## Background
A household appliance brand wants a window cleaning robot, made under contract and sold under its own name. Its customers live in flats where the outside of the glass cannot be reached safely. They set the robot on the pane and steer it by a remote. It holds on, travels, wets the glass and wipes it.

## Goals
- Clean vertical panes from 350 mm square upward, a square metre in 5 minutes or less.
- Carry 35 g of water and spray it whichever way the robot is turned.
- Standing still on wet glass, hold at least 1.5 times its own weight. Keep this up for at least 15 minutes after a mains failure, with an alarm.
- Survive a fall caught by the safety rope, a jerk of 360 N.
- Survive being pulled off the pane by hand with 100 N while still holding on.
- Let the user change the cloths without tools.
- A stop command from the remote must never release the robot.

## Constraints
- No more than 110 mm off the glass, to pass behind window grilles, and no more than 1.3 kg without leads and remote.
- Rated 24 V, 80 W. The brand's adapter gives 3.75 A through a 5.5 x 2.5 mm plug with an M8 locking collar.
- The safety rope is 4 mm thick.
- Use at 0 to 40 °C, with spray and dirty run-off. Radio interference to EN 55014-1.
- 50,000 a year. Factory cost of robot and remote at most 35 euros, without the adapter.
- The maker moulds and assembles small plastic appliances. Its moulds may have one slide at most, and assembly is by hand with powered screwdrivers.

**Design reasoning**

**Holding on to wet glass**

The robot must grip glass that it has just wetted, so I begin with suction. A tracked body with a suction chamber and a fixed cloth would work, but it needs belts, rollers and a cloth frame, and its cloth only drags. Two round cloth pads that turn can be wiper, wheel and suction cup at once: one grips while the body swings about it, the other scrubs, and then they change over. That serves the 35 euros.

The pane of 350 mm sets the pads' size. Pads of 165 mm would make the robot about 332 mm long and leave 18 mm to move in. I take 144 mm over the cloth and 146 mm between axes, which gives 290 mm.

Each pad seals on a ring of cloth between radii of 50 and 66 mm. Counting only the open middle, 2,800 Pa presses with 2 x π x 0.05² x 2,800 = 44 N. The share under the ring should bring this to about 55 N. I expect 1.01 kg, and reckon with 11 N of weight to be safe.

One fan in the middle feeds both pads through a flat duct. A fan for each pad would keep one sealed when the other leaks, but it doubles the motor, the housing and the balanced impeller. One suits the cost, but the shared leak stays open: the suction that a leaking pad leaves the other must be worked out.

The impeller is 64 mm across and turns at 20,000 rpm, so its rim runs at 67 m/s. The dynamic limit ρu² is 1.2 x 67² = 5.4 kPa, and I count on about half, helped by twelve return vanes. The spinning disc sees stresses of the order of 1,360 x 67² = 6 MPa, which glass-filled nylon carries, at some 100 MPa. It is moulded round a brass hub, welded to its shroud, and balanced by nicking a land on its back.

The fan motor is 50 mm long and does not fit under a crown of 68 mm. A handle is needed anyway, so the motor stands up inside it, and the top comes to 100 mm.

**Turning the pads slowly, and keeping them still**

A pad pressed with 27 N at a friction of 0.5 and a mean radius of 58 mm needs 0.8 N m. The rubber lip that seals it adds about 0.09. A brushed 385 motor gives 8 mN m at its best point. A worm of 1 to 32 and two spur stages of 12 to 44 make 430 to 1, and at an efficiency of 0.44 the pad gets 1.5 N m at 17 rpm. The current limit allows 2.4 N m. Brushless motors would last longer, but three of them with their drivers do not suit the price.

Stood on end above the gears, at 35 mm, the 38 mm can would reach 73 mm, where the crown is at 65. So the motors lie down, and the worm turns the corner. Its thrust is at most 0.013 / (0.0035 x 0.172) = 22 N, which a 683 ball bearing takes at its far end. A steel angle plate carries the motor, and a peg in a slot sets the mesh.

The worm should also hold the pad with the motor off. Its lead angle of 4.9° is no smaller than the running friction angle at 0.08, so the worm alone is not sure to lock. I count on higher friction at rest and on the drag of the spur gears and the motor, which a loaded pad must prove.

The hardest-worked teeth are those of the cluster gear's 12-tooth pinion: 2.44 N m at 22 mm is 111 N. That gear is glass-filled nylon; worm wheel and output gear are acetal. The stress at the tooth roots is still to be worked out. The two drives are the same set of parts, turned half round about the fan, so one set of moulds serves both.

**Damp air and water beside electronics**

Air comes up through cloth, wheel and chassis, passes the impeller, and rises in a collar round the fan motor. It leaves through slots that face the glass, under the ends of the handle. A foam ring closes the collar against the shell, so the damp air misses the boards. It still washes the fan motor, which it also cools. Its life there is open: it must be run in damp air, and a sealed motor found if it fails early.

For the spray, a pump would need its own motor and valves. I use a 16 mm ultrasonic disc of 2 W, tilted 20° toward the glass. A felt frame runs round the inside of the tank and feeds the disc's wick in any position. The tank holds about 36 ml and sits beside the left drive, with a step that reaches over the gear cover. Tank and top shell each spend their one permitted slide on the nozzle.

The main board lies over the right pad, and the pack of four lithium cells behind the right gearbox. The pack holds 14.8 x 0.5 = 7.4 Wh. On it the fan runs at 20.2 V and takes 17 W, about 20 W with losses, and the pads stand still while a buzzer sounds. All three motors are bought with suppression in their end caps. The charger stops below 0 °C.

The remote's stop key halts the pads only. The power button must be held for 2 seconds to stop the fan, and a latch keeps the fan on through a controller reset. There is deliberately no quick cut-off.

**Shell, rope and handle**

At this volume nearly all the large pieces are moulded in ABS, with 1° of draft on most walls. The rope loops round a bridge at the left end of the top shell, 13.5 mm high and at least 3.7 mm thick. A jerk of 360 N shears it in two planes: 360 / (2 x 13.5 x 3.7) = 3.6 MPa.

The handle is a neck, a band and a cap. Pulled with 100 N at one edge, it loads the two near screws of the neck with about 67 N each. Over 7.5 mm of thread that is 67 / (π x 2.3 x 7.5) = 1.2 MPa.

**Putting it together by hand**

The chassis carries nearly everything. Bushes and pins are pressed in first, then come the gears and motor units, and over them the gear covers, each guided by two dowels. Duct and fan follow, then tank, pack and boards. The shell's leads have loops, so it can lie beside the chassis while they are plugged in. On the main board, only the two pad motors have like plugs. Six screws from below close the body. Seals, wheels and cloths follow, and no wire crosses a turning joint. For service the wheels must come off first, since they cover four of the six screws.

**Does it meet the brief?**

- Pane of 350 mm: met for size, with 290 mm over the pads, but round pads leave the very corners unwiped, which the brand must be asked about. Height: met by the robot, 100 mm; the supply plug stands upright in its socket, and its height with the lead's bend is to be tested. Above the socket 110 - 62 = 48 mm are left; if it needs more, the socket must be laid over. Mass: met by estimate, 1.01 kg.
- A square metre in 5 minutes: missed with the present fan, since the gripping pad slips when one pad stands above the other, as reckoned below. A swing of 30° moves the middle by 2 x 73 x sin 15° = 38 mm.
- Water: to be tested. The tank's 36 ml or so leave almost nothing for felt, wick and trapped air beside 35 g. Spraying in every position is to be tested too.
- Holding at rest: to be tested, since it hangs on the friction of wet cloth. On the pack, 2,250 Pa on the open middles gives 35 N, and at a friction of 0.5 that is 1.6 times the weight. Soap or grease could undo it: below a friction of 0.47 the fan must give more.
- Backup: met by calculation for the present fan with a new pack at room temperature, about 22 minutes, with the alarm; at 0 °C and with an aged pack to be tested. The controller must refuse to start below 20 x 15 / 60 = 5 Wh.
- Rope and handle loads: to be tested. The 3.6 and 1.2 MPa are low beside the 20 MPa or so that ABS bears in shear, but the bridge's bending, the screws' preload and the joint of shell and chassis are not worked out, and must be.
- Plug and rope: met, with a 5.5 x 2.5 mm socket with an M8 nose and a rope hole of more than 5 mm.
- Moulds and assembly: one slide at most, but not shown for the cloth ring, whose six barbs overhang a closed foot; how it leaves its mould must be settled. Pressing, welding and balancing need more than screwdrivers, so the maker must be asked.
- Cloths without tools: met. The ring snaps off, and the cloth has an elastic hem.
- Stop command: met in the layout of the controls; to be tested with the finished firmware.
- 24 V, 80 W: met at work with the present fan, where 2.2 A is 53 W. Short peaks reach 3.7 A, or 89 W: over the rating, though within the adapter. The current limits must come down to 80 / 24 = 3.3 A in all, unless the brand, still to be asked, allows the peaks.
- Temperature range and EN 55014-1: to be tested.
- Spray and run-off: not shown. Vent slots in the floor and sound and lamp holes in the top lead inside; they need baffles or membranes, then a spray test.
- Cost: not costed; parts and labour have yet to be priced. One fan, brushed motors, moulded gears and shared drive parts serve it.

The weakest point is the moving robot. While one pad scrubs, the other alone grips with about 14 N against 11 N. Its grip against twisting, 14 N x 58 mm = 0.8 N m, only equals the weight's moment with the body level, 11 N x 73 mm. The same friction must also carry the weight itself, so the scrubbing pad's drag has to help. By these sums the gripping pad slips without that help. The controller therefore turns the scrubbing pad the way the weight would swing the body, and the glass drags it back with about 0.8 N m. A six-axis sensor on the small board at the waist, gyro and accelerometer in one, tells it where down is. With the body level, this leaves the gripping pad only the weight to carry, 14 N against 11 N, as long as the body doesn't swing. A swing also drags the scrubbing pad sideways over the glass, 146 mm from the gripping one, and twists that one too. These sums leave this out. It shrinks as the swing slows, so how fast the body may swing is to be tested.

With one pad above the other the weight has no such moment, and the drag of 0.8 N m uses up the whole grip, whichever way the pad turns. There the gripping pad slips, so before release the fan must give more suction. That raises the drag along with the grip, so I will first test how much less a moving wet cloth drags than a resting one. From this the pressure, the impeller and the fan motor have to be worked out, and the 80 W and the minutes on the pack reckoned again. The model still has the present fan.

design.py (build123d, millimetres) builds the pieces and their assembly, and ends with product, the parts list, where each made piece names the folder of its shop programs. Its other words: bodies: what moves as one, the first standing still; joins: how the copies of a body hold; joints: a tree, each at 0 in the pose drawn; loose: taken away before the rest moves; couples: gears, screws, belts and cables; cables: drawn only; order: each copy with the way it comes from, and how far; show: about six seconds of the product at work; stands: false if it is held, hung or bolted down; mounted: what a wall, door or bench holds; bends: pressed aside as the other moves; in_place: wound, tied or threaded where it sits; yearly: how many are made in a year; spec: the ratings, loads, sizes and flows of such a product; drives: what moves each axis; tools: tool points with their payload. Part 1 of 3:

FILE: design.py
"""Twin-disc window cleaning robot with a spray, and its infrared remote."""

import functools
import math

from build123d import *


DRAFT = 1  # on all moulded walls, bosses and ribs
FINE_DRAFT = 0.6  # in cored holes and on thin ribs
RIB, THIN_RIB = 1.4, 1.1
CORNER_R = 2  # of blanks cut from sheet

# Thread-forming screws: thread, head, head height, cored pilot, clearance hole, boss
SCREW_D, SCREW_HEAD, SCREW_HEAD_H, PILOT, CLEAR, BOSS = 2.9, 5.5, 2.4, 2.3, 3.3, 6
SMALL_D, SMALL_HEAD, SMALL_HEAD_H, SMALL_PILOT, SMALL_CLEAR, SMALL_BOSS = 2.2, 4.2, 1.83, 1.7, 2.5, 4.6
SCREW_L, SMALL_L = 9.5, 6.5

# Body. A plan is half length, end radius, half width at the hips, half width at the waist.
PAD_X = 73
HIP_X = 62
SEAM_PLAN = (139, 64, 65.8, 61)
BEVEL_PLAN = (128.7, 59, 60.1, 55.9)  # the bevel, carried on to BEVEL_TOP_Z
BOTTOM_Z, FLOOR_Z, BAND_Z, SEAM_Z, BEVEL_Z, BEVEL_TOP_Z = 19, 21, 21.5, 28.5, 44.5, 56
CROWN = [(0, 68.2, 115), (36, 67.6, 132), (72, 65.4, 153), (108, 59.6, 195), (144, 49, 270)]  # x, height, radius across
WALL = 2.2
LAP_H, LAP_IN = 2.5, 1.2  # lap joint of shell and chassis
END_CENTRE = SEAM_PLAN[0] - SEAM_PLAN[1]
CASE_SCREWS = [(x, y) for x in (-124, 124) for y in (-18, 18)] + [(0, -52.5), (0, 52.5)]
TOWER_Z, WELL = 42, 6.4  # screw towers of the chassis and their bore

# Top of the shell
WINDOW_X, WINDOW_W, WINDOW_L, WINDOW_END_R, WINDOW_Z, WINDOW_TILT = 69.5, 16.5, 33, 9.5, 63.5, 6
LAMP_X, LAMP_PITCH, LAMP_HOLE = 87, 10.5, 1.4
LAMPS = [(LAMP_X, k * LAMP_PITCH) for k in (-1, 0, 1)]
SOUND_X, SOUND_PITCH, SOUND_HOLE, SOUND_BORE = 107.5, 3, 1.2, 13
LABEL_AT, LABEL_W, LABEL_L, LABEL_T, LABEL_R, LABEL_TILT = (-70.7, 9, 64.75), 12.5, 46, 0.5, 152, (-3.4, -6)
BUTTON_X, BUTTON_D, BUTTON_SEAT_Z, BUTTON_FLANGE, BUTTON_TRAVEL = -90, 16, 58, 1.3, 0.25
BUTTON_PLAY = 0.4  # over its flange, so that the shell never presses the switch
SOCKET_X, SOCKET_Z, DISH_D = -115, 56.3, 13
FILLER_Y, FILLER_W, FILLER_SINK = -29.5, 18.5, 1.1
FILLER_LEFT, FLAP_LEFT, FILLER_RIGHT, TAB_D, TAB_OUT = -105, -81, -52, 7, 3.5
TAB_LOW, TAB_HIGH = 0.5, 2  # the tab stands clear over its recess, so that a nail gets under it
PLUG_X, PLUG_D, ANCHOR_X, ANCHOR_D = -67, 10, -95, 4
ROPE_X, ROPE_D, ROPE_HOLE, SCALLOP_R, SCALLOP_Z = -132, 4, 5.4, 5.5, 42
NOZZLE_ANGLE, NOZZLE_Z, FUNNEL_D, FUNNEL_HOLE, FUNNEL_DEPTH = 230, 37, 13.5, 8, 3

# Handle. An oval is half length, half width, height, and how much of the arch it follows.
ARCH_R, OVAL_FULL = 420, 2.8
NECK_Z, RIM_Z, BAND_TOP_Z, CAP_Z, CAP_T = 63, 91.6, 99.4, 100, 2
RIM, BAND_TOP, CAP = (58, 29.7), (49, 24.9), (48.2, 24.1)
SWELL = [(60, 36, 61.5), (53, 29.5, 66), (48.5, 25.5, 68.3), (45.6, 23.1, 70)]  # the shell rises round the neck
NECK_OUT = [(43.2, 21.4, 60, 0), (43.6, 21.6, 67, 0), (45.2, 22.2, 74, 0.3), (48.6, 23.9, 81, 0.7), (55, 28, 87.5, 1), (63, 33, 93, 1), (72, 39, 97, 0)]
NECK_IN = [(41.3, 19.6, 60, 0), (41.7, 19.8, 67, 0), (43.3, 20.4, 74.5, 0.3), (46.8, 22.2, 82, 0.7), (53.5, 26.5, 89, 1), (61.5, 31.5, 94.7, 1), (70.5, 37.5, 99, 0)]
THROAT = (47, 37.6)  # opening for the fan motor
NECK_SCREWS = [(x, y) for x in (-29, 29) for y in (-10.2, 10.2)]
CAP_SCREWS, CAP_BOSS_Z = [(-34.5, 0), (34.5, 0)], 88
VENT_X, VENT_L, VENT_W, VENT_PITCH, VENTS = 50.8, 8.5, 2.8, 4.3, 4  # under each end

# Pads
PAD_R, CLOTH_T, PAD_EDGE_R, HEM_R = 72, 3, 6, 11.5
HEM_IN = PAD_R - HEM_R - CLOTH_T
RING_R, RING_WALL, WHEEL_Z, WHEEL_T, WHEEL_R = 50, 2, 13.5, 2, 57
LATCHES, LATCH_R, LATCH_W, LATCH_T, BARB, LATCH_TOP = 6, 55.2, 8, 1.3, 0.6, 17.9  # on with about 35 N, off with about 65 N
SPOKES, AIR_IN, AIR_OUT = 6, 15, 39
SEAL_IN, SEAL_OUT, SEAL_FOOT, SEAL_T = 42, 50, 3.5, 1.8
LIP_PRESS = 0.7  # the lip follows the wheel's run-out and the vacuum keeps it shut, with 3 N and 0.09 N m of drag
ELASTIC_T, ELASTIC_ANGLE = 0.8, 35  # inside the hem
HUB_Z, HUB_TOP = 6.3, 15.3
THRUST_WASHER, WHEEL_WASHER = (16, 8.4, 1.6), (7, 3.2, 0.5)  # outside, bore, thickness
GRIPS, GRIP_R, GRIP_D, GRIP_H = 24, 61, 2.2, 0.7  # studs that drive the cloth

# Pad drive: worm 1 to 32, then 12 to 44 twice, 430 to 1 in all. The left drive is the right one turned half round.
WORM_M, WORM_PITCH_D, WORM_WHEEL_N = 0.6, 7, 32
FIRST_M, LAST_M, PINION_N, GEAR_N, SHIFT, BACKLASH = 0.8, 1, 12, 44, 0.3, 0.07
ROOT_R = 0.45  # the radius at the roots of the moulded teeth, in modules
MOTOR_FACE, MOTOR_Y, MOTOR_Z = 62, -42, 37.5
DRIVE_D, DRIVE_L, DRIVE_SHAFT, DRIVE_SHAFT_L, DRIVE_BOSS, DRIVE_HOLES = 27.7, 37.8, 2.3, 12, 10, 16  # 385 motor
DRIVE_THREAD, FAN_THREAD = 3, 3.5  # how deep a screw may enter each motor
PLATE_T, PLATE_W, PLATE_TOP, PLATE_HOLE, FOOT_Z, FOOT_L = 1.2, 23, 7.5, 2.8, 26.3, 10  # the motor's angle plate
FOOT_SCREW_X, FOOT_SCREW_Y, FOOT_PEG, FOOT_FLOAT = 6.3, 7.5, 2.5, 0.6  # a peg in a slot sets the mesh, and lets the motor follow the worm lengthwise
FOOT_SCREWS = [(MOTOR_FACE + FOOT_SCREW_X, MOTOR_Y + s * FOOT_SCREW_Y) for s in (-1, 1)]
WORM_FROM, WORM_COLLAR, WORM_COLLAR_D, WORM_L, WORM_BORE, WORM_BORE_L, WORM_DRILL = 2.6, 3.4, 5, 14, 2.28, 10, 2.15
WORM_NECK, WORM_NECK_D, JOURNAL_TIP = 2.8, 4.2, 0.3
JOURNAL_D, BEARING_D, BEARING_W, BEARING_RING = 3, 7, 3, 4.3  # ball bearing 683 on a k5 journal; it takes the worm's thrust either way, 22 N at most
JOURNAL_FROM = WORM_FROM + WORM_COLLAR + WORM_L + WORM_NECK
BEARING_X = MOTOR_FACE + JOURNAL_FROM + BEARING_W / 2
LEAD = math.pi * WORM_M
WORM_TIP_D, WORM_ROOT_D, WORM_GROOVE = WORM_PITCH_D + 2 * WORM_M, WORM_PITCH_D - 2.5 * WORM_M, 0.42
OUT_AT = Vector(PAD_X, 0)
WORM_WHEEL_AT = Vector(76, MOTOR_Y + (WORM_PITCH_D + WORM_M * WORM_WHEEL_N) / 2)
FIRST_CENTRES, LAST_CENTRES = FIRST_M * (PINION_N + GEAR_N) / 2, LAST_M * (PINION_N + GEAR_N) / 2
SPAN = WORM_WHEEL_AT - OUT_AT
CLUSTER_ANGLE = math.degrees(math.atan2(SPAN.Y, SPAN.X) + math.acos((LAST_CENTRES**2 + SPAN.length**2 - FIRST_CENTRES**2) / (2 * LAST_CENTRES * SPAN.length)))
CLUSTER_AT = OUT_AT + Vector(LAST_CENTRES, 0).rotate(Axis.Z, CLUSTER_ANGLE)
LOW_Z, MID_Z, HIGH_Z, WHEEL_FACE = 22.2, 30.2, 35.3, 4.4  # the three levels of the gears
LEVEL_GAP, END_PLAY = 0.6, 0.3  # between gears that pass over each other, and of a gear on its pin
CRUSH, CRUSH_R, CRUSH_RIBS, PIN_RIBS = 0.2, 0.5, 12, 5  # the ribs of a moulded seat are so much too tight across
FAST_PIN, SLOW_PIN, PIN_L, FAST_PIN_Z, SLOW_PIN_Z, PIN_PLAY = 3, 5, 20, 22.5, 17.5, 0.2  # ISO 2338
PIN_CRUSH, PIN_SEAT, LEAD_IN = 0.02, 0.1, 0.6  # each pin is pressed into ribs that are 2% too tight, and slides into the cover with this play
LOWER_BUSH, UPPER_BUSH, BUSH_FLANGE = (8, 12, 8, 16), (6, 10, 6, 14), 2  # bore, outside, length, flange
UPPER_BUSH_Z = 33.3
SHAFT_FOOT, SHAFT_AF, FLATS_TOP, COLLAR_Z, COLLAR_D, SEAT_Z, SEAT_D, SEAT_TOP, SHAFT_TOP, SHAFT_PLAY = 8.2, 6, 15.7, 25.3, 13, 26.3, 11, 30.8, 36.8, 0.04
COVER_WALL, COVER_LOW, COVER_HIGH, HUMP_FROM, HUMP_TO = 1.8, 35.3, 43, 36, 67.6
GEAR_GAP, TUNNEL_GAP, CRADLE_X, CRADLE_GAP = 1.1, 0.5, 41, 0.15  # cover and cradle stay clear of what they shield
WORM_BOX = (61, 90, -54.3, -17.5)
COVER_SCREWS, COVER_BOSS_Z = [(92, 22), (115, -2), (96.5, -48.5), (53, -21.5)], 29
DOWELS, DOWEL_D, DOWEL_H, DOWEL_PLAY, DOWEL_EAR = [(101.5, 8), (112, -36)], 3, 8, 0.08, 3  # they find the cover before shaft and pins do

# Air: a flat duct joins both pads to the fan
DUCT_L, DUCT_W, DUCT_R, DUCT_WALL, DUCT_TOP, DECK_Z, DECK_T, GASKET_T, GASKET_W = 91, 50, 4, 1.8, 26, 27, 2, 1.5, 3.2
FAN_R, FAN_WALL, FAN_FACE, FAN_SCREW_R, FAN_EAR_T = 36.5, 2, 44, 39.7, 1.6
COLLAR_R, COLLAR_WALL, COLLAR_TOP, FAN_LEADS_Z = 24, 3, 59, 57.3  # the collar leads the exhaust past the boards into the handle
FOAM_T, FOAM_W, FOAM_SQUEEZE = 3, 3, 1  # the rings of closed-cell foam that the shell presses on, at collar, filler and spout
VANES, VANE_SWEEP, VANE_H, FINS = 12, 20, 3, 6  # return vanes, which turn the swirl into pressure
FORK_GAP, FORK_TOP = 1.5, 55.5  # the leads are pressed into a fork on each side of the collar, the thick ones last
FAN_WASHER, LOCK_WASHER, WASHER_SINK = (9, 3.2, 0.8), (6.2, 3.1, 0.8), 0.4  # outside, bore, thickness
FAN_SCREWS = [(FAN_SCREW_R, 0), (0, FAN_SCREW_R), (-FAN_SCREW_R, 0), (0, -FAN_SCREW_R)]
FAN_D, FAN_L, FAN_SHAFT, FAN_SHAFT_L, FAN_BOSS, FAN_HOLES = 35.8, 50, 3.175, 13, 13, 25  # 545 motor
IMPELLER_R, EYE_R, BLADES, BLADE_T, BLADE_SWEEP = 32, 12, 9, 1.3, 50  # 67 m/s at 20000 rpm, for 2800 Pa
SHROUD_Z, BLADE_Z, BACK_Z, DISC_T = 29.9, 31, 36.4, 1.5
BALANCE_R, BALANCE_W, BALANCE_H = 21, 2.4, 1.2  # this land is nicked until the welded impeller runs to grade G6.3
INSERT_Z, INSERT_TOP = FAN_FACE - FAN_SHAFT_L, BACK_Z + DISC_T
HUB_FLOOR, PUSH_HOLE = 1.3, 2  # the shaft is pressed in down to this floor, and pushed out through this hole
INSERT_D, INSERT_BORE, INSERT_GROOVE_D, INSERT_GROOVE_W, INSERT_LEAD_IN = 5.5, 3.15, 4.7, 1.5, 0.3
NIPPLE_AT, NIPPLE_D, NIPPLE_TOP = (36, 14), 2.6, 35  # pressure tap
FLOOR_VENTS, FLOOR_VENT_W = [((x, -53.5), (x, -41)) for x in (9, 12.5, 16, 19.5)], 2.2  # behind each drive motor, for the air that cools the inside

# Water: 35 ml. Sizes along the nozzle count from the centre of the body's end.
TANK_RIGHT, TANK_FRONT, TANK_BACK, TANK_STEP_Y, TANK_SIDE, TANK_WALL, TANK_CORNER_R = -45, -56, -19.5, -27.5, 16.5, 1.6, 2.6
TANK_Z, TANK_STEP_Z, TANK_TOP, LID_T, LID_TONGUE = 22, 39.6, 49.2, 1.8, 3.1
FILL_NECK_D, FILL_NECK_Z, PLUG_SQUEEZE, PLUG_VENT = 14, 58, 0.85, 0.6
TANK_RESTS = (-48, -34)
TANK_SCREWS = [(-40.5, -35), (-111, -14)]
PORT_WALL, PORT_FACE, PORT_D, PORT_SCREW, PORT_RISE = 47.6, 55.5, 20, 12.2, 2.8
PIEZO_AT, SPRAY_TILT = 52, 20  # the disc leans toward the pane, which its plume wets from 55 mm beyond the pad
PIEZO_D, PIEZO_T, PIEZO_BORE, PIEZO_GASKET, PIEZO_SQUEEZED, WICK_D, WICK_L, CLAMP_T = 16, 0.8, 9.8, 1.5, 1.25, 8, 10, 1.8
SPOUT_D, SPOUT_BORE, SPOUT_L, SPOUT_SEAT = 10, 7.7, 1.3, 58
FELT_Z, FELT_T, FELT_W, FELT_R, FELT_GAP = 43.4, 3, 3, 0.5, 0.2  # a felt frame runs round the tank, and feeds the wick however the robot is turned
LEAD_RIBS, LEAD_RIB_GAP = (-78, -54), 1.1  # they press the disc's leads against the tank, away from the seam

# Electrics
BOARD_T, BOARD_Z, SIDE_Z, SWITCH_Z = 1.6, 41.5, 26, 48.6
MAIN_END = [(92.6, 54.5), (107, 49), (123, 32), (123, 24.5), (118, 24.5), (118, 11.5), (131, 11.5)]  # half of the end that lies between the screw towers
MAIN_OUTLINE = [(47.5, -15.8), (92.6, -15.8), *[(x, -y) for x, y in MAIN_END], *MAIN_END[::-1], (84, 54.5), (84, 26), (47.5, 26)]
MAIN_SCREWS, MAIN_HOLE = [(53, 22), (104, -43), (104, 43)], 3.2
BOARD_RESTS = [(58.5, -12), (83.5, -12)]
SIDE_AT, SIDE_SIZE, SIDE_SCREWS, LENS_AT, LENS_D = (-23, -48.5), (32, 15), [(-35.5, -52), (-10.5, -44.5)], (-13, -51.5), 6
SWITCH_SIZE, SWITCH_SCREWS, SWITCH_LEADS = (20, 34), [(BUTTON_X, -13), (BUTTON_X, 13)], [(BUTTON_X + 7.5, 4.8), (BUTTON_X + 7.5, 8)]
PACK_AT, PACK_L, PACK_W, TAPE_T = (55, 42), 52, 29, 1  # four 14500 cells
SERIES = {"XH": (2.5, 2.4, 5.75, 7, 9.8), "PH": (2, 1.9, 4.5, 6, 8), "ZH": (1.5, 1.5, 3.5, 4.5, 5.6)}  # JST: pitch, ends, depth, height, mated height
# Sockets of the main board: reference, series, ways, x, y, turn. Only the two pad motors have like plugs.
SOCKETS = {"switch": ("J2", "PH", 2, 71, 21.8, 0), "left motor": ("J3", "XH", 2, 62.5, 21.5, 0), "right motor": ("J4", "XH", 2, 62.2, -11.8, 180),
           "battery": ("J6", "XH", 3, 80.5, 21.5, 0), "atomiser": ("J7", "ZH", 2, 95.8, -41, 90), "side board": ("J8", "XH", 5, 75.2, -11.8, 180)}
INLET_AT, FAN_SOCKET_AT = (55.1, 5.4), (55.1, -5.8)  # J1 with two ways, and J5 with three, whose middle one is empty
VH_PITCH, VH_PIN, VH_Z, VH_FACE, VH_PLUG_L, VH_HOLE = 3.96, 1.14, 4.7, 7.2, 10.9, 1.7  # JST VH with side entry
SIDE_SOCKET = ("J1", "XH", 5, -23.5, -45.3, 0)
SENSOR_AT, SENSOR_W, SENSOR_PORT_Z = (53.5, NIPPLE_AT[1]), 7, 2.6  # pressure sensor
MOTION_AT, MOTION_SIZE = (-23.5, -52), (3, 2.5, 0.83)  # gyro and accelerometer in one, on the side board
TACT_W, TACT_H, TACT_BODY = 6, 5, 3.5

# Remote: x runs from its front end to its tail
REMOTE_AT, REMOTE_TURN = (-71, -91, 0), -44.5
REMOTE_L, REMOTE_W, REMOTE_H, REMOTE_EDGE, REMOTE_SEAM, REMOTE_KEEL, REMOTE_WALL = 132, 35, 13.4, 11.6, 10.2, 4.5, 1.2
KEY_D, KEY_Y, KEY_TOP, RING_X, RING_D, OK_D = 8.2, 8.3, 14.6, 32, 28, 12.4
KEYS = [(x, y) for x in (11, 52.5, 70) for y in (-KEY_Y, KEY_Y)] + [(61, 0)]
ARROWS = [(RING_X + x, y) for x, y in ((10, 0), (0, 10), (-10, 0), (0, -10))]
PILOT_LAMP = (4.6, -11.4)
REMOTE_SCREWS, REMOTE_BOSS_Z, REMOTE_SPLIT = [(11, 0), (69.5, 0)], 6.5, 78
REMOTE_BOARD_Z, REMOTE_BOARD_T, REMOTE_HOLE, REMOTE_LEADS_X, MAT_T = 8, 1, SMALL_BOSS + 0.2, 71.5, 0.8
BAY_FROM, BAY_TO, BAY_WALL, CELL_Y, CELL_Z, CELL_D, CELL_L = 77.4, 127.1, 1.2, 5.35, 6.6, 10.3, 44.3  # AAA, IEC R03
BAY_SIDE, BAY_SIDE_Z, BAY_SIDE_R = 10.8, 7.9, 0.4  # side walls keep the front straight against the cells' springs, and the door's blades pass under them
CONTACT_T, CONTACT_W, CONTACT_Z, CONTACT_PRESS = 0.4, 5, 3.4, 0.2
PLUS_STAND, PLUS_GUARD = 1, 1.5  # from the wall to the plus dome, and to the shoulders that keep a reversed cell off it
COIL_WIRE, COIL_R, COIL_TURNS = 0.4, 2.1, 3.5  # the minus spring is 7 long when free, and 3.8 to 5 behind cells of 44.5 to 43.3
WEB_W, WEB_T, KEY_TRAVEL, PILL_D, PILL_T = 1.15, 0.5, 1, 4, 0.5  # conical webs that snap through at about 2 N
PILLS, PILL_Z = KEYS + ARROWS + [(RING_X, 0)], REMOTE_BOARD_Z + REMOTE_BOARD_T + KEY_TRAVEL
SNAP_Y, SNAP_Z, SNAP_L, SNAP_T, SNAP_H, SNAP_BARB, SNAP_NOSE = 11, 4.6, 11, 1.2, 3, 0.6, 3  # the cell door slides off with about 8 N
HOOK_W, HOOK_Z, HOOK_T, THUMB_GROOVES = 2.6, 7.6, 1.3, (83, 85, 87, 89)

UP = (Align.CENTER, Align.CENTER, Align.MIN)
DOWN = (Align.CENTER, Align.CENTER, Align.MAX)
HALF_TURN = (Location(), Location((0, 0, 0), (0, 0, 180)))
NOZZLE_WAY = Vector(1, 0).rotate(Axis.Z, NOZZLE_ANGLE)
NOZZLE = Plane((-END_CENTRE, 0, NOZZLE_Z), x_dir=Vector(0, 0, 1).cross(NOZZLE_WAY), z_dir=NOZZLE_WAY)  # its y is up
PORT = Plane(NOZZLE.location * Pos(0, PORT_RISE))
SLANT = Location((0, 0, PIEZO_AT), (SPRAY_TILT, 0, 0))  # the middle of the disc, in the port's frame
ROUND_END = Location((-END_CENTRE, 0, 0), (0, 0, NOZZLE_ANGLE))  # its x runs along the nozzle
WINDOW_SEAT = Plane((WINDOW_X, 0, WINDOW_Z)).rotated((0, WINDOW_TILT, 0))
LABEL_PLACE = Location(LABEL_AT, (*LABEL_TILT, 0))
REMOTE = Location(REMOTE_AT, (0, 0, REMOTE_TURN))


def level(z):
    return Plane.XY.offset(z)


def taper(height, draft=DRAFT):
    return abs(height) * math.tan(math.radians(draft))


def studs(places, d, z0, z1, draft=DRAFT, on=Plane.XY):
    """Round bosses, or the pins of holes: d across at z0, narrowing toward z1."""
    solids = []
    for x, y, *_ in map(tuple, places):
        foot = Plane(on.from_local_coords((x, y, z0)), z_dir=on.z_dir * (1 if z1 > z0 else -1))
        height = abs(z1 - z0)
        solids.append(Solid.make_cone(d / 2, d / 2 - taper(height, draft), height, foot) if draft else Solid.make_cylinder(d / 2, height, foot))
    return solids


def block(x0, x1, y0, y1, z0, z1, draft=DRAFT):
    """A rib or pad that narrows from z0 toward z1."""
    t = taper(z1 - z0, draft)
    ends = [Wire.make_polygon([(x0 + k, y0 + k, z), (x1 - k, y0 + k, z), (x1 - k, y1 - k, z), (x0 + k, y1 - k, z)]) for k, z in ((0, z0), (t, z1))]
    return Solid.make_loft(ends, ruled=True)


def lug(a, b, d, z0, z1, draft=DRAFT):
    """A boss with round ends from a to b, that narrows from z0 toward z1."""
    a, b = Vector(a), Vector(b)
    along = (b - a).normalized()
    across = Vector(-along.Y, along.X)
    ends = []
    for r, z in ((d / 2, z0), (d / 2 - taper(z1 - z0, draft), z1)):
        p, q = a + Vector(0, 0, z), b + Vector(0, 0, z)
        ends.append(Wire([Edge.make_line(p - across * r, q - across * r), Edge.make_three_point_arc(q - across * r, q + along * r, q + across * r),
                          Edge.make_line(q + across * r, p + across * r), Edge.make_three_point_arc(p + across * r, p - along * r, p - across * r)]))
    return Solid.make_loft(ends, ruled=True)


def both_ends(solids):
    return [turn * solid for turn in HALF_TURN for solid in solids]


def polar(r, angle):
    return Vector(r, 0).rotate(Axis.Z, angle)


# Skin


def plan(z, inset=0.0, sizes=SEAM_PLAN):
    """The waisted outline: round ends, flanks and a hollow waist, all tangent arcs."""
    half_length, end_r, half_width, waist = (size - inset for size in sizes)
    end = Vector(half_length - end_r, 0)
    flank_r = ((end.X - HIP_X) ** 2 + half_width**2 - end_r**2) / (2 * (half_width - end_r))
    flank = Vector(HIP_X, half_width - flank_r)
    waist_r = (HIP_X**2 + (waist - flank.Y) ** 2 - flank_r**2) / (2 * (flank_r - waist + flank.Y))
    p, q = (flank + (centre - flank).normalized() * flank_r for centre in (end, Vector(0, waist + waist_r)))
    half = [(p.X, -p.Y), (half_length, 0), (p.X, p.Y), (HIP_X, half_width), (q.X, q.Y), (0, waist), (-q.X, q.Y), (-HIP_X, half_width)]
    points = [(s * x, s * y, z) for s in (1, -1) for x, y in half]
    return Wire([Edge.make_three_point_arc(points[k], points[k + 1], points[(k + 2) % 16]) for k in range(0, 16, 2)])


@functools.cache
def crown(sink=0.0):
    """All that lies under the domed top, lowered by sink."""
    sections, half = [], 75
    for x, top, radius in [(-x, top, radius) for x, top, radius in CROWN[:0:-1]] + CROWN:
        edge = top - sink - radius + math.sqrt(radius**2 - half**2)
        corners = [(x, half, edge), (x, half, 0), (x, -half, 0), (x, -half, edge)]
        sections.append(Wire([Edge.make_three_point_arc(corners[3], (x, 0, top - sink), corners[0]), *(Edge.make_line(a, b) for a, b in zip(corners, corners[1:]))]))
    return Solid.make_loft(sections)


@functools.cache
def hull(wall=0.0):
    """The shell's outer body: wall, bevel and crown. With a wall, the room inside it."""
    lean = taper(BEVEL_Z - SEAM_Z, 1.8)
    rows = [plan(SEAM_Z - wall / 2, wall), plan(BEVEL_Z - wall / 3, wall + lean), plan(BEVEL_TOP_Z, 1.25 * wall, BEVEL_PLAN), plan(70, 8 + wall, BEVEL_PLAN)]
    with BuildPart() as body:
        add(Solid.make_loft(rows, ruled=True))
        add(crown(1.05 * wall), mode=Mode.INTERSECT)
    return body.part


def window_outline(gap=0.0):
    with BuildSketch() as outline:
        SlotOverall(WINDOW_L + 2 * gap, 2 * (WINDOW_END_R + gap), rotation=90)
        Rectangle(WINDOW_W + 2 * gap, 2 * WINDOW_L, mode=Mode.INTERSECT)
        fillet(outline.vertices(), 3 + gap)
    return outline.sketch


def over_window_seat(gap):
    with BuildPart() as column:
        extrude(Pos(WINDOW_X, 0, WINDOW_Z - 3) * window_outline(gap), 10)
        split(bisect_by=WINDOW_SEAT)
    return column.part


def on_crown(outline, low, high):
    """An outline in plan, from low to high over the crown."""
    with BuildPart() as patch:
        extrude(Pos(0, 0, BEVEL_Z) * outline, 25)
        add(crown(-high), mode=Mode.INTERSECT)
        add(crown(-low), mode=Mode.SUBTRACT)
    return patch.part


def tab_outline(gap=0.0):
    with BuildSketch() as outline:
        with Locations((FILLER_RIGHT + TAB_OUT - TAB_D / 2, FILLER_Y)):
            Circle(TAB_D / 2 + gap)
    return outline.sketch


def filler_outline(left, gap=0.0):
    with BuildSketch() as outline:
        with Locations(((left + FILLER_RIGHT) / 2, FILLER_Y)):
            RectangleRounded(FILLER_RIGHT - left + 2 * gap, FILLER_W + 2 * gap, 8 + gap)
    return outline.sketch


def label_patch(gap, thickness):
    with BuildPart() as patch:
        with BuildSketch(Plane.YZ):
            with Locations((0, -LABEL_R)):
                Circle(LABEL_R + thickness)
                Circle(LABEL_R, mode=Mode.SUBTRACT)
        extrude(amount=LABEL_W, both=True)
        with BuildSketch():
            RectangleRounded(LABEL_W + 2 * gap, LABEL_L + 2 * gap, CORNER_R + gap)
        extrude(amount=6, both=True, mode=Mode.INTERSECT)
    return patch.part


def oval(half_length, half_width, z, arch=0.0):
    """The handle's outline, bent down toward its ends by a share of the arch."""
    points = []
    for k in range(32):
        way = polar(1, k * 360 / 32)
        reach = (abs(way.X) ** OVAL_FULL + abs(way.Y) ** OVAL_FULL) ** (-1 / OVAL_FULL)
        x, y = half_length * reach * way.X, half_width * reach * way.Y
        points.append((x, y, z - arch * x * x / (2 * ARCH_R)))
    return Wire([Edge.make_spline(points, periodic=True, parameters=list(range(33)))])


def oval_plug(size, z0, z1, draft=DRAFT, gap=0.0):
    t = taper(z1 - z0, draft)
    return Solid.make_loft([oval(size[0] + gap, size[1] + gap, z0), oval(size[0] + gap - t, size[1] + gap - t, z1)], ruled=True)


def under_arch(z, half=100):
    """All that lies under the handle's arch, whose top is at z."""
    with BuildPart() as part:
        with BuildSketch(Plane.XZ):
            with BuildLine():
                edge = z - ARCH_R + math.sqrt(ARCH_R**2 - half**2)
                ThreePointArc((-half, edge), (0, z), (half, edge))
                Polyline((half, edge), (half, 0), (-half, 0), (-half, edge))
            make_face()
        extrude(amount=half, both=True)
    return part.part


def sound_holes():
    star = [Vector()] + [polar(SOUND_PITCH, 30 + 60 * k) for k in range(6)] + [polar(SOUND_PITCH * math.sqrt(3), 60 * k) for k in range(6)]
    return [(SOUND_X + p.X, p.Y) for p in star]


def funnel():
    mouth = SEAM_PLAN[1] - 0.3
    flare = (FUNNEL_D - FUNNEL_HOLE) / 2 / FUNNEL_DEPTH
    return Solid.make_cone(FUNNEL_HOLE / 2, FUNNEL_D / 2 + flare, FUNNEL_DEPTH + 1, NOZZLE.offset(mouth - FUNNEL_DEPTH))


def make_top_shell():
    top, rope, outside = 72, (ROPE_X, 0), (ROPE_X - 12, 0)
    plug, fill_seat, pad_from = [(PLUG_X, FILLER_Y)], TANK_TOP + LID_T + FOAM_T - FOAM_SQUEEZE, SPOUT_SEAT + FOAM_T - FOAM_SQUEEZE
    pad_half = SPOUT_D / 2 + FOAM_W + 0.8
    with BuildPart() as room:
        add(hull(WALL))
        add(Solid.make_loft([plan(SEAM_Z - 1, LAP_IN - 0.05), plan(SEAM_Z + LAP_H, LAP_IN + 0.05)], ruled=True))
        add(studs(CASE_SCREWS, BOSS + 0.4, 58, TOWER_Z - 1), mode=Mode.SUBTRACT)
        add(oval_plug(NECK_OUT[0], top, NECK_Z - 2, gap=2.6), mode=Mode.SUBTRACT)  # seat of the handle
        add(studs([(SOCKET_X, 0)], DISH_D + 4.5, 60, SOCKET_Z - 2), mode=Mode.SUBTRACT)
        add(studs([(BUTTON_X, 0)], BUTTON_D + 3.4, 64, BUTTON_SEAT_Z + BUTTON_PLAY), mode=Mode.SUBTRACT)  # button guide
        add(studs(SWITCH_SCREWS, SMALL_BOSS + 0.4, 64, SWITCH_Z + BOARD_T), mode=Mode.SUBTRACT)
        add(studs(plug, FILL_NECK_D + 2 * FOAM_W - 0.8, 64, fill_seat, FINE_DRAFT)[0] - studs(plug, FILL_NECK_D + 1.4, fill_seat, 64, FINE_DRAFT), mode=Mode.SUBTRACT)  # tube that presses the filler gasket
        add(studs([(0, 0)], 2 * (COLLAR_R + COLLAR_WALL) - 1.4, top, COLLAR_TOP + FOAM_T - FOAM_SQUEEZE), mode=Mode.SUBTRACT)  # land for the exhaust gasket
        add(lug((WINDOW_X, -7.5), (WINDOW_X, 7.5), WINDOW_W + 5, 66, WINDOW_Z - 2.2), mode=Mode.SUBTRACT)
        add(studs(LAMPS, 5.4, 64, BOARD_Z + 6), mode=Mode.SUBTRACT)  # light shafts
        add(studs([(SOUND_X, 0)], SOUND_BORE + 3, 60, BOARD_Z + 5)[0] - studs([(SOUND_X, 0)], SOUND_BORE, BOARD_Z + 3, 61, FINE_DRAFT), mode=Mode.SUBTRACT)  # sound tube
        add(lug(rope, outside, 2 * SCALLOP_R + 4, 58, SCALLOP_Z - 2), mode=Mode.SUBTRACT)
        add(lug(rope, outside, ROPE_HOLE + 4, SCALLOP_Z, SEAM_Z - 2), mode=Mode.SUBTRACT)
        add(ROUND_END * block(pad_from - 0.05, pad_from + 8, -pad_half, pad_half, 52, SEAM_Z - 1, FINE_DRAFT), mode=Mode.SUBTRACT)  # pad that presses the spout gasket
        add(ROUND_END * block(pad_from - 6, pad_from + 2.2, -pad_half - 3, pad_half + 3, SEAM_Z - 1, SEAM_Z + 2, 40))  # its ramp
        for y in (-1, 1):
            add([block(x - RIB / 2, x + RIB / 2, *sorted((y * 57, y * 68)), 58, SEAM_Z + LAP_H + 4, FINE_DRAFT) for x in (-20, 20)], mode=Mode.SUBTRACT)  # wall ribs
    with BuildPart() as shell:
        add(hull())
        add(Solid.make_loft([oval(*row) for row in SWELL]))
        add(room.part, mode=Mode.SUBTRACT)
        add(studs(CASE_SCREWS, PILOT, TOWER_Z - 1.1, TOWER_Z + 10, FINE_DRAFT), mode=Mode.SUBTRACT)
        add(studs(SWITCH_SCREWS, SMALL_PILOT + 0.05, SWITCH_Z + 1, SWITCH_Z + 8, FINE_DRAFT), mode=Mode.SUBTRACT)
        add(oval_plug(NECK_OUT[0], top, NECK_Z, 4, gap=1.15), mode=Mode.SUBTRACT)
        with BuildSketch(level(NECK_Z - 3)):
            SlotOverall(*THROAT)
            with Locations(*NECK_SCREWS):
                Circle(CLEAR / 2)
        extrude(amount=4, mode=Mode.SUBTRACT)
        add(over_window_seat(0.15), mode=Mode.SUBTRACT)
        with BuildSketch(level(WINDOW_Z - 3)):
            with Locations((WINDOW_X, 0)):
                SlotOverall(WINDOW_L - 5, WINDOW_W - 4.5, rotation=90)
        extrude(amount=5, mode=Mode.SUBTRACT)
        add(studs(LAMPS, 3.2, BOARD_Z + 5, 61.3, FINE_DRAFT), mode=Mode.SUBTRACT)
        add(studs(LAMPS, LAMP_HOLE, 58, top, 0) + studs(sound_holes(), SOUND_HOLE, 52, top, 0), mode=Mode.SUBTRACT)
        add(studs([(BUTTON_X, 0)], BUTTON_D + 0.5, BUTTON_SEAT_Z - 1, top, FINE_DRAFT), mode=Mode.SUBTRACT)
        add(studs([(SOCKET_X, 0)], DISH_D + 7, SOCKET_Z + 5, SOCKET_Z, 40), mode=Mode.SUBTRACT)
        add(studs([(SOCKET_X, 0)], 8.2, SOCKET_Z - 3, SOCKET_Z + 1, 0) + studs([(SOCKET_X, 0)], 15.6, SOCKET_Z - 5, SOCKET_Z - 2), mode=Mode.SUBTRACT)  # M8 socket and its nut
        add(LABEL_PLACE * label_patch(0.3, 2), mode=Mode.SUBTRACT)
        add(on_crown(filler_outline(FILLER_LEFT, 0.2) + tab_outline(1.5), -FILLER_SINK, 1), mode=Mode.SUBTRACT)
        add(studs(plug, PLUG_D + 0.8, 55, 65, FINE_DRAFT) + studs([(ANCHOR_X, FILLER_Y)], ANCHOR_D + 0.2, 53, 65, 0), mode=Mode.SUBTRACT)
        add(lug(rope, outside, 2 * SCALLOP_R + 1, 56, SCALLOP_Z, 3), mode=Mode.SUBTRACT)
        add(studs([rope], ROPE_HOLE + 0.4, SEAM_Z - 1, SCALLOP_Z + 1, FINE_DRAFT), mode=Mode.SUBTRACT)
        add(funnel(), mode=Mode.SUBTRACT)
        add(studs([(0, 0)], FUNNEL_HOLE, pad_from + 1, pad_from - 2, 0, NOZZLE), mode=Mode.SUBTRACT)
    return shell.part


def neck_body(rows, wall):
    with BuildPart() as body:
        add(Solid.make_loft([oval(*row) for row in rows]))
        add(oval_plug(RIM, 96, NECK_Z + wall, 1.5, gap=0.1 - wall), mode=Mode.INTERSECT)
    return body.part


def make_handle_neck():
    floor = NECK_Z + 2
    with BuildPart() as neck:
        add(neck_body(NECK_OUT, 0))
        add(under_arch(RIM_Z), mode=Mode.INTERSECT)
        add(neck_body(NECK_IN, 2), mode=Mode.SUBTRACT)
        add(studs(NECK_SCREWS, BOSS, floor - 1, floor + 7))
        add(studs(CAP_SCREWS, WELL + 3.4, floor - 1, CAP_BOSS_Z + 1))
        add(studs(CAP_SCREWS, WELL + 0.4, NECK_Z - 1, CAP_BOSS_Z - 2), mode=Mode.SUBTRACT)
        add(studs(CAP_SCREWS, BOSS + 0.4, CAP_BOSS_Z + 2, CAP_BOSS_Z) + studs(CAP_SCREWS, CLEAR, CAP_BOSS_Z - 3, CAP_BOSS_Z + 1, 0), mode=Mode.SUBTRACT)
        add(studs(NECK_SCREWS, PILOT, NECK_Z - 0.1, floor + 6.1, FINE_DRAFT), mode=Mode.SUBTRACT)
        with BuildSketch(level(NECK_Z - 1)):
            SlotOverall(*THROAT)
        extrude(amount=3.5, mode=Mode.SUBTRACT)
        for x in (-VENT_X, VENT_X):
            rows = [(k - (VENTS - 1) / 2) * VENT_PITCH for k in range(VENTS)]
            add([lug((x - VENT_L / 2 + VENT_W / 2, y), (x + VENT_L / 2 - VENT_W / 2, y), VENT_W + 0.3, 74, RIM_Z) for y in rows], mode=Mode.SUBTRACT)  # exhaust
    return neck.part


def band_body(inset):
    """The band's sloping side, which follows the arch and runs on a little past both of its edges."""
    def row(share, z=None):
        size = [low + (high - low) * share - inset * k for low, high, k in zip(RIM, BAND_TOP, (1.25, 1))]
        return oval(*size, z or RIM_Z + (BAND_TOP_Z - RIM_Z) * share, 0 if z else 1)
    return Solid.make_loft([row(-0.15, 82), row(-0.1), row(1.1), row(1.15, 104)], ruled=True)


def make_handle_band():
    ledge = CAP_Z - CAP_T
    with BuildPart() as room:
        add(band_body(2.2))
        add(under_arch(ledge - 2), mode=Mode.INTERSECT)
    with BuildPart() as seat:
        add(oval_plug(CAP, 102, 93, gap=0.2))
        add(under_arch(ledge), mode=Mode.SUBTRACT)
    with BuildPart() as ribs:  # they locate it in the neck's rim
        add([block(x - THIN_RIB / 2, x + THIN_RIB / 2, -40, 40, ledge, RIM_Z - 6, FINE_DRAFT) for x in (-30, -10, 10, 30)] + [block(-70, 70, y - THIN_RIB / 2, y + THIN_RIB / 2, ledge, RIM_Z - 6, FINE_DRAFT) for y in (-7, 7)])
        add(oval_plug(RIM, ledge, RIM_Z - 6, gap=-2.25), mode=Mode.INTERSECT)
        add(band_body(1), mode=Mode.INTERSECT)
        add(under_arch(RIM_Z - 0.8), mode=Mode.SUBTRACT)
    with BuildPart() as band:
        add(band_body(0))
        add(under_arch(BAND_TOP_Z), mode=Mode.INTERSECT)
        add(under_arch(RIM_Z), mode=Mode.SUBTRACT)
        add(room.part, mode=Mode.SUBTRACT)
        add(ribs.solids())
        add(seat.part, mode=Mode.SUBTRACT)
        add(oval_plug(CAP, 86, 102, gap=-2.2), mode=Mode.SUBTRACT)
    return band.part


def make_handle_cap():
    with BuildPart() as bosses:
        add(studs(CAP_SCREWS, BOSS + 0.3, CAP_Z, CAP_BOSS_Z))
        add(under_arch(CAP_Z - 1), mode=Mode.INTERSECT)
        add(studs(CAP_SCREWS, PILOT, CAP_BOSS_Z - 0.1, CAP_BOSS_Z + 8.2, FINE_DRAFT), mode=Mode.SUBTRACT)
    with BuildPart() as cap:
        add(oval_plug(CAP, 94, CAP_Z + 1))
        add(under_arch(CAP_Z), mode=Mode.INTERSECT)
        add(under_arch(CAP_Z - CAP_T), mode=Mode.SUBTRACT)
        add(bosses.part)
    return cap.part


def make_window():
    with BuildPart() as window:
        add(over_window_seat(0))
        add(crown(), mode=Mode.INTERSECT)
    return window.part


def make_rating_label():
    with BuildPart() as label:
        add(label_patch(0, LABEL_T))
    return label.part


def make_filler_cap():
    plug, anchor = [(PLUG_X, FILLER_Y)], [(ANCHOR_X, FILLER_Y)]
    head_z = 56.6
    with BuildPart() as stems:
        add(studs(plug, PLUG_D, 64, FILL_NECK_Z - 4.5) + studs(anchor, ANCHOR_D, 62, head_z, 0))
        add(studs(anchor, ANCHOR_D + 1.4, head_z, head_z - 2.5, 25))
        add(crown(FILLER_SINK / 2), mode=Mode.INTERSECT)
        add(studs(plug, PLUG_D - 4, FILL_NECK_Z - 5, FILL_NECK_Z + 1.5), mode=Mode.SUBTRACT)
    with BuildPart() as cap:
        add(on_crown(filler_outline(FILLER_LEFT), -FILLER_SINK, 0.2))
        add(on_crown(filler_outline(FLAP_LEFT, -0.4), -0.3, 0.9))  # the flap that is lifted by its tab
        add(on_crown(tab_outline(), TAB_LOW, TAB_HIGH))
        add(stems.part)
        add(studs(plug, PLUG_VENT, FILL_NECK_Z, 66, 0), mode=Mode.SUBTRACT)  # it lets air into the tank as the water goes
    return cap.part


def make_power_button():
    centre, flange_z = [(BUTTON_X, 0)], BUTTON_SEAT_Z - BUTTON_FLANGE
    with BuildPart() as hollow:
        add(studs(centre, BUTTON_D - 3, flange_z - 1, 64))
        add(crown(1.6), mode=Mode.INTERSECT)
        add(studs(centre, 3.4, 64, 50), mode=Mode.SUBTRACT)
    with BuildPart() as button:
        with BuildSketch(level(flange_z)):
            with Locations(*centre):
                RectangleRounded(BUTTON_D + 2.5, 24, 3)  # flange
            with Locations(*SWITCH_SCREWS):
                Circle(SMALL_BOSS / 2 + 0.45, mode=Mode.SUBTRACT)  # forks round the bosses, against turning
        extrude(amount=BUTTON_SEAT_Z - flange_z)
        add(studs(centre, BUTTON_D, BUTTON_SEAT_Z, 66))
        add(crown(), mode=Mode.INTERSECT)
        add(hollow.part, mode=Mode.SUBTRACT)
        add(studs(centre, 3.1, flange_z, SWITCH_Z + BOARD_T + 5))  # stem over the switch
    return button.part


def make_cloth():
    edge, hem = Vector(PAD_R - PAD_EDGE_R, PAD_EDGE_R), Vector(PAD_R - HEM_R, PAD_EDGE_R)
    with BuildPart() as cloth:
        with BuildSketch(Plane.XZ):
            with BuildLine():
                for t in (0, CLOTH_T):
                    Line((0, t), (edge.X, t))
                    CenterArc(edge, PAD_EDGE_R - t, -90, 90)
                    CenterArc(hem, HEM_R - t, 0, 90)
                Line((0, 0), (0, CLOTH_T))
                lip = CenterArc((hem.X, hem.Y + HEM_R), CLOTH_T, 180, 90)  # the elastic edge
                Line(lip @ 0, (hem.X, hem.Y + HEM_R))
            make_face()
        revolve(axis=Axis.Z)
    return cloth.part


def make_hem_elastic():
    """A ring of tape, sewn into the hem while it is stretched."""
    hem, inside = (PAD_R - HEM_R, PAD_EDGE_R), HEM_R - CLOTH_T
    with BuildPart() as elastic:
        with BuildSketch(Plane.XZ):
            with BuildLine():
                arcs = [CenterArc(hem, r, 90 - ELASTIC_ANGLE, ELASTIC_ANGLE) for r in (inside, inside - ELASTIC_T)]
                for end in (0, 1):
                    Line(arcs[0] @ end, arcs[1] @ end)
            make_face()
        revolve(axis=Axis.Z)
    return elastic.part


# Chassis and covers


def tray():
    return Solid.make_loft([plan(BOTTOM_Z, 3.3), plan(BAND_Z, 0.45), plan(SEAM_Z, 0.2)], ruled=True)


def duct_outline(inset=0.0):
    with BuildSketch() as outline:
        RectangleRounded(DUCT_L - 2 * inset, DUCT_W - 2 * inset, DUCT_R - inset)
    return outline.sketch


def air_ports():
    """Openings from the room under each pad's seal into the duct."""
    with BuildSketch() as ports:
        with Locations(*[(s * 37, t * 13.2) for s in (-1, 1) for t in (-1, 1)]):
            Rectangle(12, 17)
        with BuildSketch(mode=Mode.INTERSECT):
            with Locations((-PAD_X, 0), (PAD_X, 0)):
                Circle(SEAL_IN - 2)
        fillet(ports.vertices(), 1)
    return ports.sketch


def ribbed_seat(place, d, z0, z1, ribs=CRUSH_RIBS, crush=CRUSH):
    """The room of a bush or pin: a free bore with ribs that it crushes, and that so take up the moulding's scatter."""
    with BuildPart() as seat:
        with BuildSketch(level(z0)), Locations(place):
            Circle(d / 2 + 0.05)
            with PolarLocations((d - crush) / 2 + CRUSH_R, ribs):
                Circle(CRUSH_R, mode=Mode.SUBTRACT)
        extrude(amount=z1 - z0)
    return seat.part


def round_bearing(along, across, z0, z1, draft=FINE_DRAFT):
    """A block that is so much larger than the worm's bearing on each side."""
    x, y = BEARING_W / 2 + along, BEARING_D / 2 + across
    return block(BEARING_X - x, BEARING_X + x, MOTOR_Y - y, MOTOR_Y + y, z0, z1, draft)


def along_worm(d, x0, x1):
    return Solid.make_cylinder(d / 2, x1 - x0, Plane((x0, MOTOR_Y, MOTOR_Z), z_dir=(1, 0, 0)))


def motor_bed():
    """The bosses under the motor's plate, and the stand of the worm's bearing, whose end walls hold the outer ring."""
    root, top, peg = FLOOR_Z - 0.5, MOTOR_Z + BEARING_D / 2, [(MOTOR_FACE + FOOT_SCREW_X, MOTOR_Y)]
    toe, slot, peg_top = MOTOR_FACE + FOOT_L + 0.8, BEARING_RING + 1, FOOT_Z + PLATE_T + 0.2
    with BuildPart() as bed:
        add(round_bearing(1.6, 1.6, root, top))
        add(round_bearing(0.06, 0.03, top, FLOOR_Z), mode=Mode.SUBTRACT)
        add(round_bearing(0.36, 0.33, top, top - 0.6, 30), mode=Mode.SUBTRACT)
        add([along_worm(slot, BEARING_X - 5, BEARING_X + 5), block(BEARING_X - 5, BEARING_X + 5, MOTOR_Y - slot / 2 - 0.1, MOTOR_Y + slot / 2 + 0.1, top + 1, MOTOR_Z)], mode=Mode.SUBTRACT)
        for x0, x1, z in ((MOTOR_FACE + 2 * PLATE_T, toe + 1, FOOT_Z), (toe, BEARING_X - BEARING_W / 2 - 0.5, MOTOR_Z - WORM_TIP_D / 2 - 1.2),
                          (BEARING_X - BEARING_W / 2 - 0.8, BEARING_X + BEARING_W / 2 + 0.8, MOTOR_Z - BEARING_D / 2)):
            add(block(x0, x1, MOTOR_Y - RIB / 2, MOTOR_Y + RIB / 2, root, z, FINE_DRAFT))
        add(block(peg[0][0] - RIB / 2, peg[0][0] + RIB / 2, FOOT_SCREWS[0][1], FOOT_SCREWS[1][1], root, FOOT_Z - 0.5, FINE_DRAFT))
        add(studs(FOOT_SCREWS, SMALL_BOSS + 0.4, root, FOOT_Z) + studs(peg, FOOT_PEG + 0.6, root, FOOT_Z) + studs(peg, FOOT_PEG, FOOT_Z, peg_top, 0) + studs(peg, FOOT_PEG, peg_top, peg_top + 1, 25))
    return bed.part

def make_chassis():
    rope, outside, pads = (ROPE_X, 0), (ROPE_X - 12, 0), [(-PAD_X, 0), (PAD_X, 0)]
    root, rope_z = FLOOR_Z - 0.5, SEAM_Z - 5
    posts = ((MAIN_SCREWS, BOARD_Z), (TANK_SCREWS, TANK_TOP))
    with BuildPart() as room:
        add(Solid.make_loft([plan(FLOOR_Z, 4.3), plan(FLOOR_Z + 1.6, 2.65), plan(SEAM_Z + 4, 2.45)], ruled=True))
        add(lug(rope, outside, ROPE_HOLE + 4, root, SEAM_Z), mode=Mode.SUBTRACT)  # wall round the rope's way
    with BuildPart() as lip:
        add(Solid.make_loft([plan(SEAM_Z - 0.5, LAP_IN + 0.15), plan(SEAM_Z + LAP_H - 0.3, LAP_IN + 0.25)], ruled=True))
        add(block(-150, -120, -5.3, 5.3, SEAM_Z + 5, SEAM_Z - 1), mode=Mode.SUBTRACT)
        add(ROUND_END * block(SPOUT_SEAT, SEAM_PLAN[1] + 2, -SPOUT_D / 2 - FOAM_W - 1, SPOUT_D / 2 + FOAM_W + 1, SEAM_Z + 5, SEAM_Z - 1), mode=Mode.SUBTRACT)  # for the pad behind the nozzle
    with BuildPart() as cradle:
        add(block(CRADLE_X - 0.9, CRADLE_X + 0.9, MOTOR_Y - 9, MOTOR_Y + 9, root, FLOOR_Z + 6.5))
        add(along_worm(DRIVE_D + 2 * CRADLE_GAP, CRADLE_X - 2, CRADLE_X + 2), mode=Mode.SUBTRACT)
    with BuildPart() as ribs:
        extrude(Pos(0, 0, root) * duct_outline(-0.05), DUCT_TOP - root, taper=FINE_DRAFT)
        extrude(Pos(0, 0, root) * duct_outline(DUCT_WALL + 0.05), DUCT_TOP - root, taper=-FINE_DRAFT, mode=Mode.SUBTRACT)
        with BuildSketch(level(BOTTOM_Z)):
            with Locations(*pads):
                Circle(SEAL_IN)
                Circle(SEAL_IN - RIB, mode=Mode.SUBTRACT)
        extrude(amount=-SEAL_T)  # spigot of the lip seal
        add([block(x - RIB / 2, x + RIB / 2, -SEAM_PLAN[2], TANK_FRONT - LEAD_RIB_GAP + 0.35, root, SEAM_Z - 0.3, FINE_DRAFT) & Pos(0, 1) * tray() for x in LEAD_RIBS])
    with BuildPart() as chassis:
        add(tray())
        add(lip.part)
        add(room.part, mode=Mode.SUBTRACT)
        add(lug(rope, outside, ROPE_HOLE + 0.2, SEAM_Z + 3, rope_z), mode=Mode.SUBTRACT)
        # All that follows is inside or underneath
        add(ribs.part)
        add(both_ends([cradle.part, motor_bed()]))
        add(both_ends(studs(DOWELS, DOWEL_D, root, FLOOR_Z + DOWEL_EAR, 0) + studs(DOWELS, DOWEL_D, FLOOR_Z + DOWEL_EAR, FLOOR_Z + DOWEL_H, 7)))
        add(studs(CASE_SCREWS, WELL + 3.8, root, TOWER_Z))
        add(studs(FAN_SCREWS, BOSS + 0.2, root, DECK_Z) + studs(SIDE_SCREWS, SMALL_BOSS + 0.2, root, SIDE_Z))
        for places, top in posts:
            add(studs(places, BOSS + 1, root, top))
        add(both_ends(studs(COVER_SCREWS, BOSS + 0.2, root, COVER_BOSS_Z) + studs([OUT_AT], LOWER_BUSH[1] + 4.6, root, COLLAR_Z - 0.5)
                      + studs([WORM_WHEEL_AT], FAST_PIN + 4, root, MID_Z - 0.2) + studs([CLUSTER_AT], SLOW_PIN + 4, root, LOW_Z) + studs([CLUSTER_AT], SLOW_PIN + 4, BOTTOM_Z + 0.5, SLOW_PIN_Z - 1.3)))
        add([block(PACK_AT[0] + s * (PACK_L / 2 + 1.1) - 0.8, PACK_AT[0] + s * (PACK_L / 2 + 1.1) + 0.8, PACK_AT[1] - 8, PACK_AT[1] + 8, root, FLOOR_Z + 6) for s in (-1, 1)])
        add([block(-85, -52, y - RIB / 2, y + RIB / 2, root, TANK_Z - 0.1) for y in TANK_RESTS])
        add(studs(CASE_SCREWS, WELL + 0.5, BOTTOM_Z - 1, TOWER_Z - 3), mode=Mode.SUBTRACT)
        add(studs(CASE_SCREWS, BOSS + 0.15, TOWER_Z + 1, TOWER_Z - 1) + studs(CASE_SCREWS, CLEAR, TOWER_Z - 4, TOWER_Z, 0), mode=Mode.SUBTRACT)
        for places, top in posts:
            add(studs(places, 3.8, BOTTOM_Z - 2, top - 10.2) + studs(places, PILOT, top + 0.1, top - 8.7, FINE_DRAFT), mode=Mode.SUBTRACT)
        add(studs(FAN_SCREWS, PILOT, DECK_Z + 0.1, BOTTOM_Z + 1.4, FINE_DRAFT) + studs(SIDE_SCREWS, SMALL_PILOT + 0.05, SIDE_Z + 0.1, BOTTOM_Z + 1.4, FINE_DRAFT), mode=Mode.SUBTRACT)
        add(both_ends(studs(COVER_SCREWS, PILOT, COVER_BOSS_Z + 0.1, BOTTOM_Z + 1.4, FINE_DRAFT) + studs(FOOT_SCREWS, SMALL_PILOT + 0.05, FOOT_Z + 0.1, BOTTOM_Z + 1.4, FINE_DRAFT)), mode=Mode.SUBTRACT)
        add(both_ends([ribbed_seat(OUT_AT, LOWER_BUSH[1], BOTTOM_Z - 1, COLLAR_Z)]), mode=Mode.SUBTRACT)
        for place, d, floor, top in ((WORM_WHEEL_AT, FAST_PIN, FAST_PIN_Z, MID_Z - 0.2), (CLUSTER_AT, SLOW_PIN, SLOW_PIN_Z, LOW_Z)):
            add(both_ends([ribbed_seat(place, d, floor, top, PIN_RIBS, PIN_CRUSH * d), *studs([place], d + 0.7, top, top - 0.5, 45)]), mode=Mode.SUBTRACT)
        add(studs(pads, LOWER_BUSH[1] + 1.2, BOTTOM_Z - 0.1, BOTTOM_Z + 0.6, 45), mode=Mode.SUBTRACT)  # lead-in for the bushes
        add(both_ends([lug(a, b, FLOOR_VENT_W, BOTTOM_Z - 0.5, FLOOR_Z + 0.5) for a, b in FLOOR_VENTS]), mode=Mode.SUBTRACT)
        add(studs([LENS_AT], LENS_D + 0.1, BOTTOM_Z - 1, FLOOR_Z + 1, 0), mode=Mode.SUBTRACT)
        extrude(Pos(0, 0, BOTTOM_Z) * air_ports(), FLOOR_Z - BOTTOM_Z, mode=Mode.SUBTRACT)
    return chassis.part


def hump(grow, start):
    """The tunnel over a drive motor."""
    r = DRIVE_D / 2 + TUNNEL_GAP + grow
    foot = FLOOR_Z - (0 if grow else 1)
    shoulder = polar(r, DRAFT)
    spread = shoulder.X + taper(MOTOR_Z + shoulder.Y - foot)
    with BuildPart() as tunnel:
        with BuildSketch(Plane.YZ.offset(start)):
            with BuildLine():
                arc = ThreePointArc((MOTOR_Y - shoulder.X, MOTOR_Z + shoulder.Y), (MOTOR_Y, MOTOR_Z + r), (MOTOR_Y + shoulder.X, MOTOR_Z + shoulder.Y))
                Polyline(arc @ 1, (MOTOR_Y + spread, foot), (MOTOR_Y - spread, foot), arc @ 0)
            make_face()
        extrude(amount=HUMP_TO + 5 - start)
        add(block(start, HUMP_TO + grow, MOTOR_Y - 30, MOTOR_Y + 30, foot - 1, 60), mode=Mode.INTERSECT)
    return tunnel.part


def gear_room(grow, start=HUMP_FROM):
    """The room of one gear train; grown by the wall, the outside of its cover."""
    foot = FLOOR_Z - (0 if grow else 1)
    x0, x1, y0, y1 = WORM_BOX
    with BuildPart() as room:
        add(studs([OUT_AT], LAST_M * (GEAR_N + 2 - 2 * SHIFT) + 2 * (GEAR_GAP + grow), foot, COVER_LOW + grow))
        add(studs([CLUSTER_AT], FIRST_M * (GEAR_N + 2 - 2 * SHIFT) + 2 * (GEAR_GAP + grow), foot, COVER_LOW + grow))
        add(block(x0 - grow, x1 + grow, y0 - grow, y1 + grow, foot, COVER_HIGH + grow))
        add(hump(grow, start))
    return room.part


def make_gear_cover():
    roof = COVER_LOW + COVER_WALL
    anchors = (OUT_AT, CLUSTER_AT, (80, COVER_SCREWS[2][1] + 6), (60, -32))
    ears = [(ear, Vector(ear) + (Vector(anchor) - Vector(ear)).normalized() * 7) for ear, anchor in zip(COVER_SCREWS, anchors)]
    with BuildPart() as saddle:  # it holds the worm's bearing down in its stand
        add(round_bearing(-0.03, -0.05, COVER_HIGH + 1, MOTOR_Z + 2))
        add(along_worm(BEARING_D - 0.06, BEARING_X - 3, BEARING_X + 3), mode=Mode.SUBTRACT)
    with BuildPart() as room:
        add(gear_room(0, HUMP_FROM - 3))
        add(saddle.part, mode=Mode.SUBTRACT)
        add(studs([OUT_AT], UPPER_BUSH[3] + 0.4, roof, UPPER_BUSH_Z), mode=Mode.SUBTRACT)
        add(studs([WORM_WHEEL_AT], FAST_PIN + 3.6, COVER_HIGH + 1, HIGH_Z + WHEEL_FACE + END_PLAY), mode=Mode.SUBTRACT)
    with BuildPart() as grid:
        for x in (60, 73, 86, 102):
            add(block(x - 0.6, x + 0.6, -40, 30, roof - 0.5, roof + 1.2))
        for y in (-26, -13, 0, 13):
            add(block(45, 120, y - 0.6, y + 0.6, roof - 0.5, roof + 1.2))
        add(gear_room(COVER_WALL - 0.6).moved(Pos(0, 0, 3)), mode=Mode.INTERSECT)
    with BuildPart() as cover:
        add(gear_room(COVER_WALL))
        add([lug(*ear, BOSS + 3.8, FLOOR_Z, COVER_BOSS_Z + 2) for ear in ears] + studs([(WORM_BOX[0] - 2.2, COVER_SCREWS[3][1])], 4, FLOOR_Z, COVER_BOSS_Z + 2))
        add([lug(dowel, Vector(dowel) + (centre - Vector(dowel)).normalized() * 5, DOWEL_D + 4, FLOOR_Z, FLOOR_Z + DOWEL_EAR) for dowel, centre in zip(DOWELS, (OUT_AT, CLUSTER_AT))])
        add(grid.part)
        add(studs(BOARD_RESTS, 3, roof - 0.5, BOARD_Z - 0.1))  # they carry the main board while its plugs are pushed in
        add(studs([OUT_AT], UPPER_BUSH[1] + 4, roof - 1, roof + 2) + studs([CLUSTER_AT], SLOW_PIN + 4, roof - 1, roof + 2))
        add(room.part, mode=Mode.SUBTRACT)
        add([lug(*ear, BOSS + 0.55, FLOOR_Z - 1, COVER_BOSS_Z) for ear in ears] + studs(COVER_SCREWS, CLEAR, COVER_BOSS_Z - 1, COVER_BOSS_Z + 3, 0), mode=Mode.SUBTRACT)
        add(ribbed_seat(OUT_AT, UPPER_BUSH[1], UPPER_BUSH_Z - 1, SHAFT_TOP + 0.7), mode=Mode.SUBTRACT)
        add(studs([OUT_AT], UPPER_BUSH[1] + 0.8, UPPER_BUSH_Z, UPPER_BUSH_Z + 0.6, 45), mode=Mode.SUBTRACT)
        for places, d, mouth, end in (([CLUSTER_AT], SLOW_PIN + PIN_SEAT, COVER_LOW, SLOW_PIN_Z + PIN_L + END_PLAY), (DOWELS, DOWEL_D + DOWEL_PLAY, FLOOR_Z, FLOOR_Z + DOWEL_EAR),
                                      ([WORM_WHEEL_AT], FAST_PIN + PIN_SEAT, HIGH_Z + WHEEL_FACE + END_PLAY, FAST_PIN_Z + PIN_L + END_PLAY)):
            add(studs(places, d, mouth, end, 0) + studs(places, d + 2 * LEAD_IN, mouth, mouth + LEAD_IN, 45), mode=Mode.SUBTRACT)
    return cover.part


def make_duct_gasket():
    with BuildPart() as gasket:
        with BuildSketch():
            add(duct_outline((DUCT_WALL - GASKET_W) / 2))
            add(duct_outline((DUCT_WALL + GASKET_W) / 2), mode=Mode.SUBTRACT)
        extrude(amount=GASKET_T)
    return gasket.part
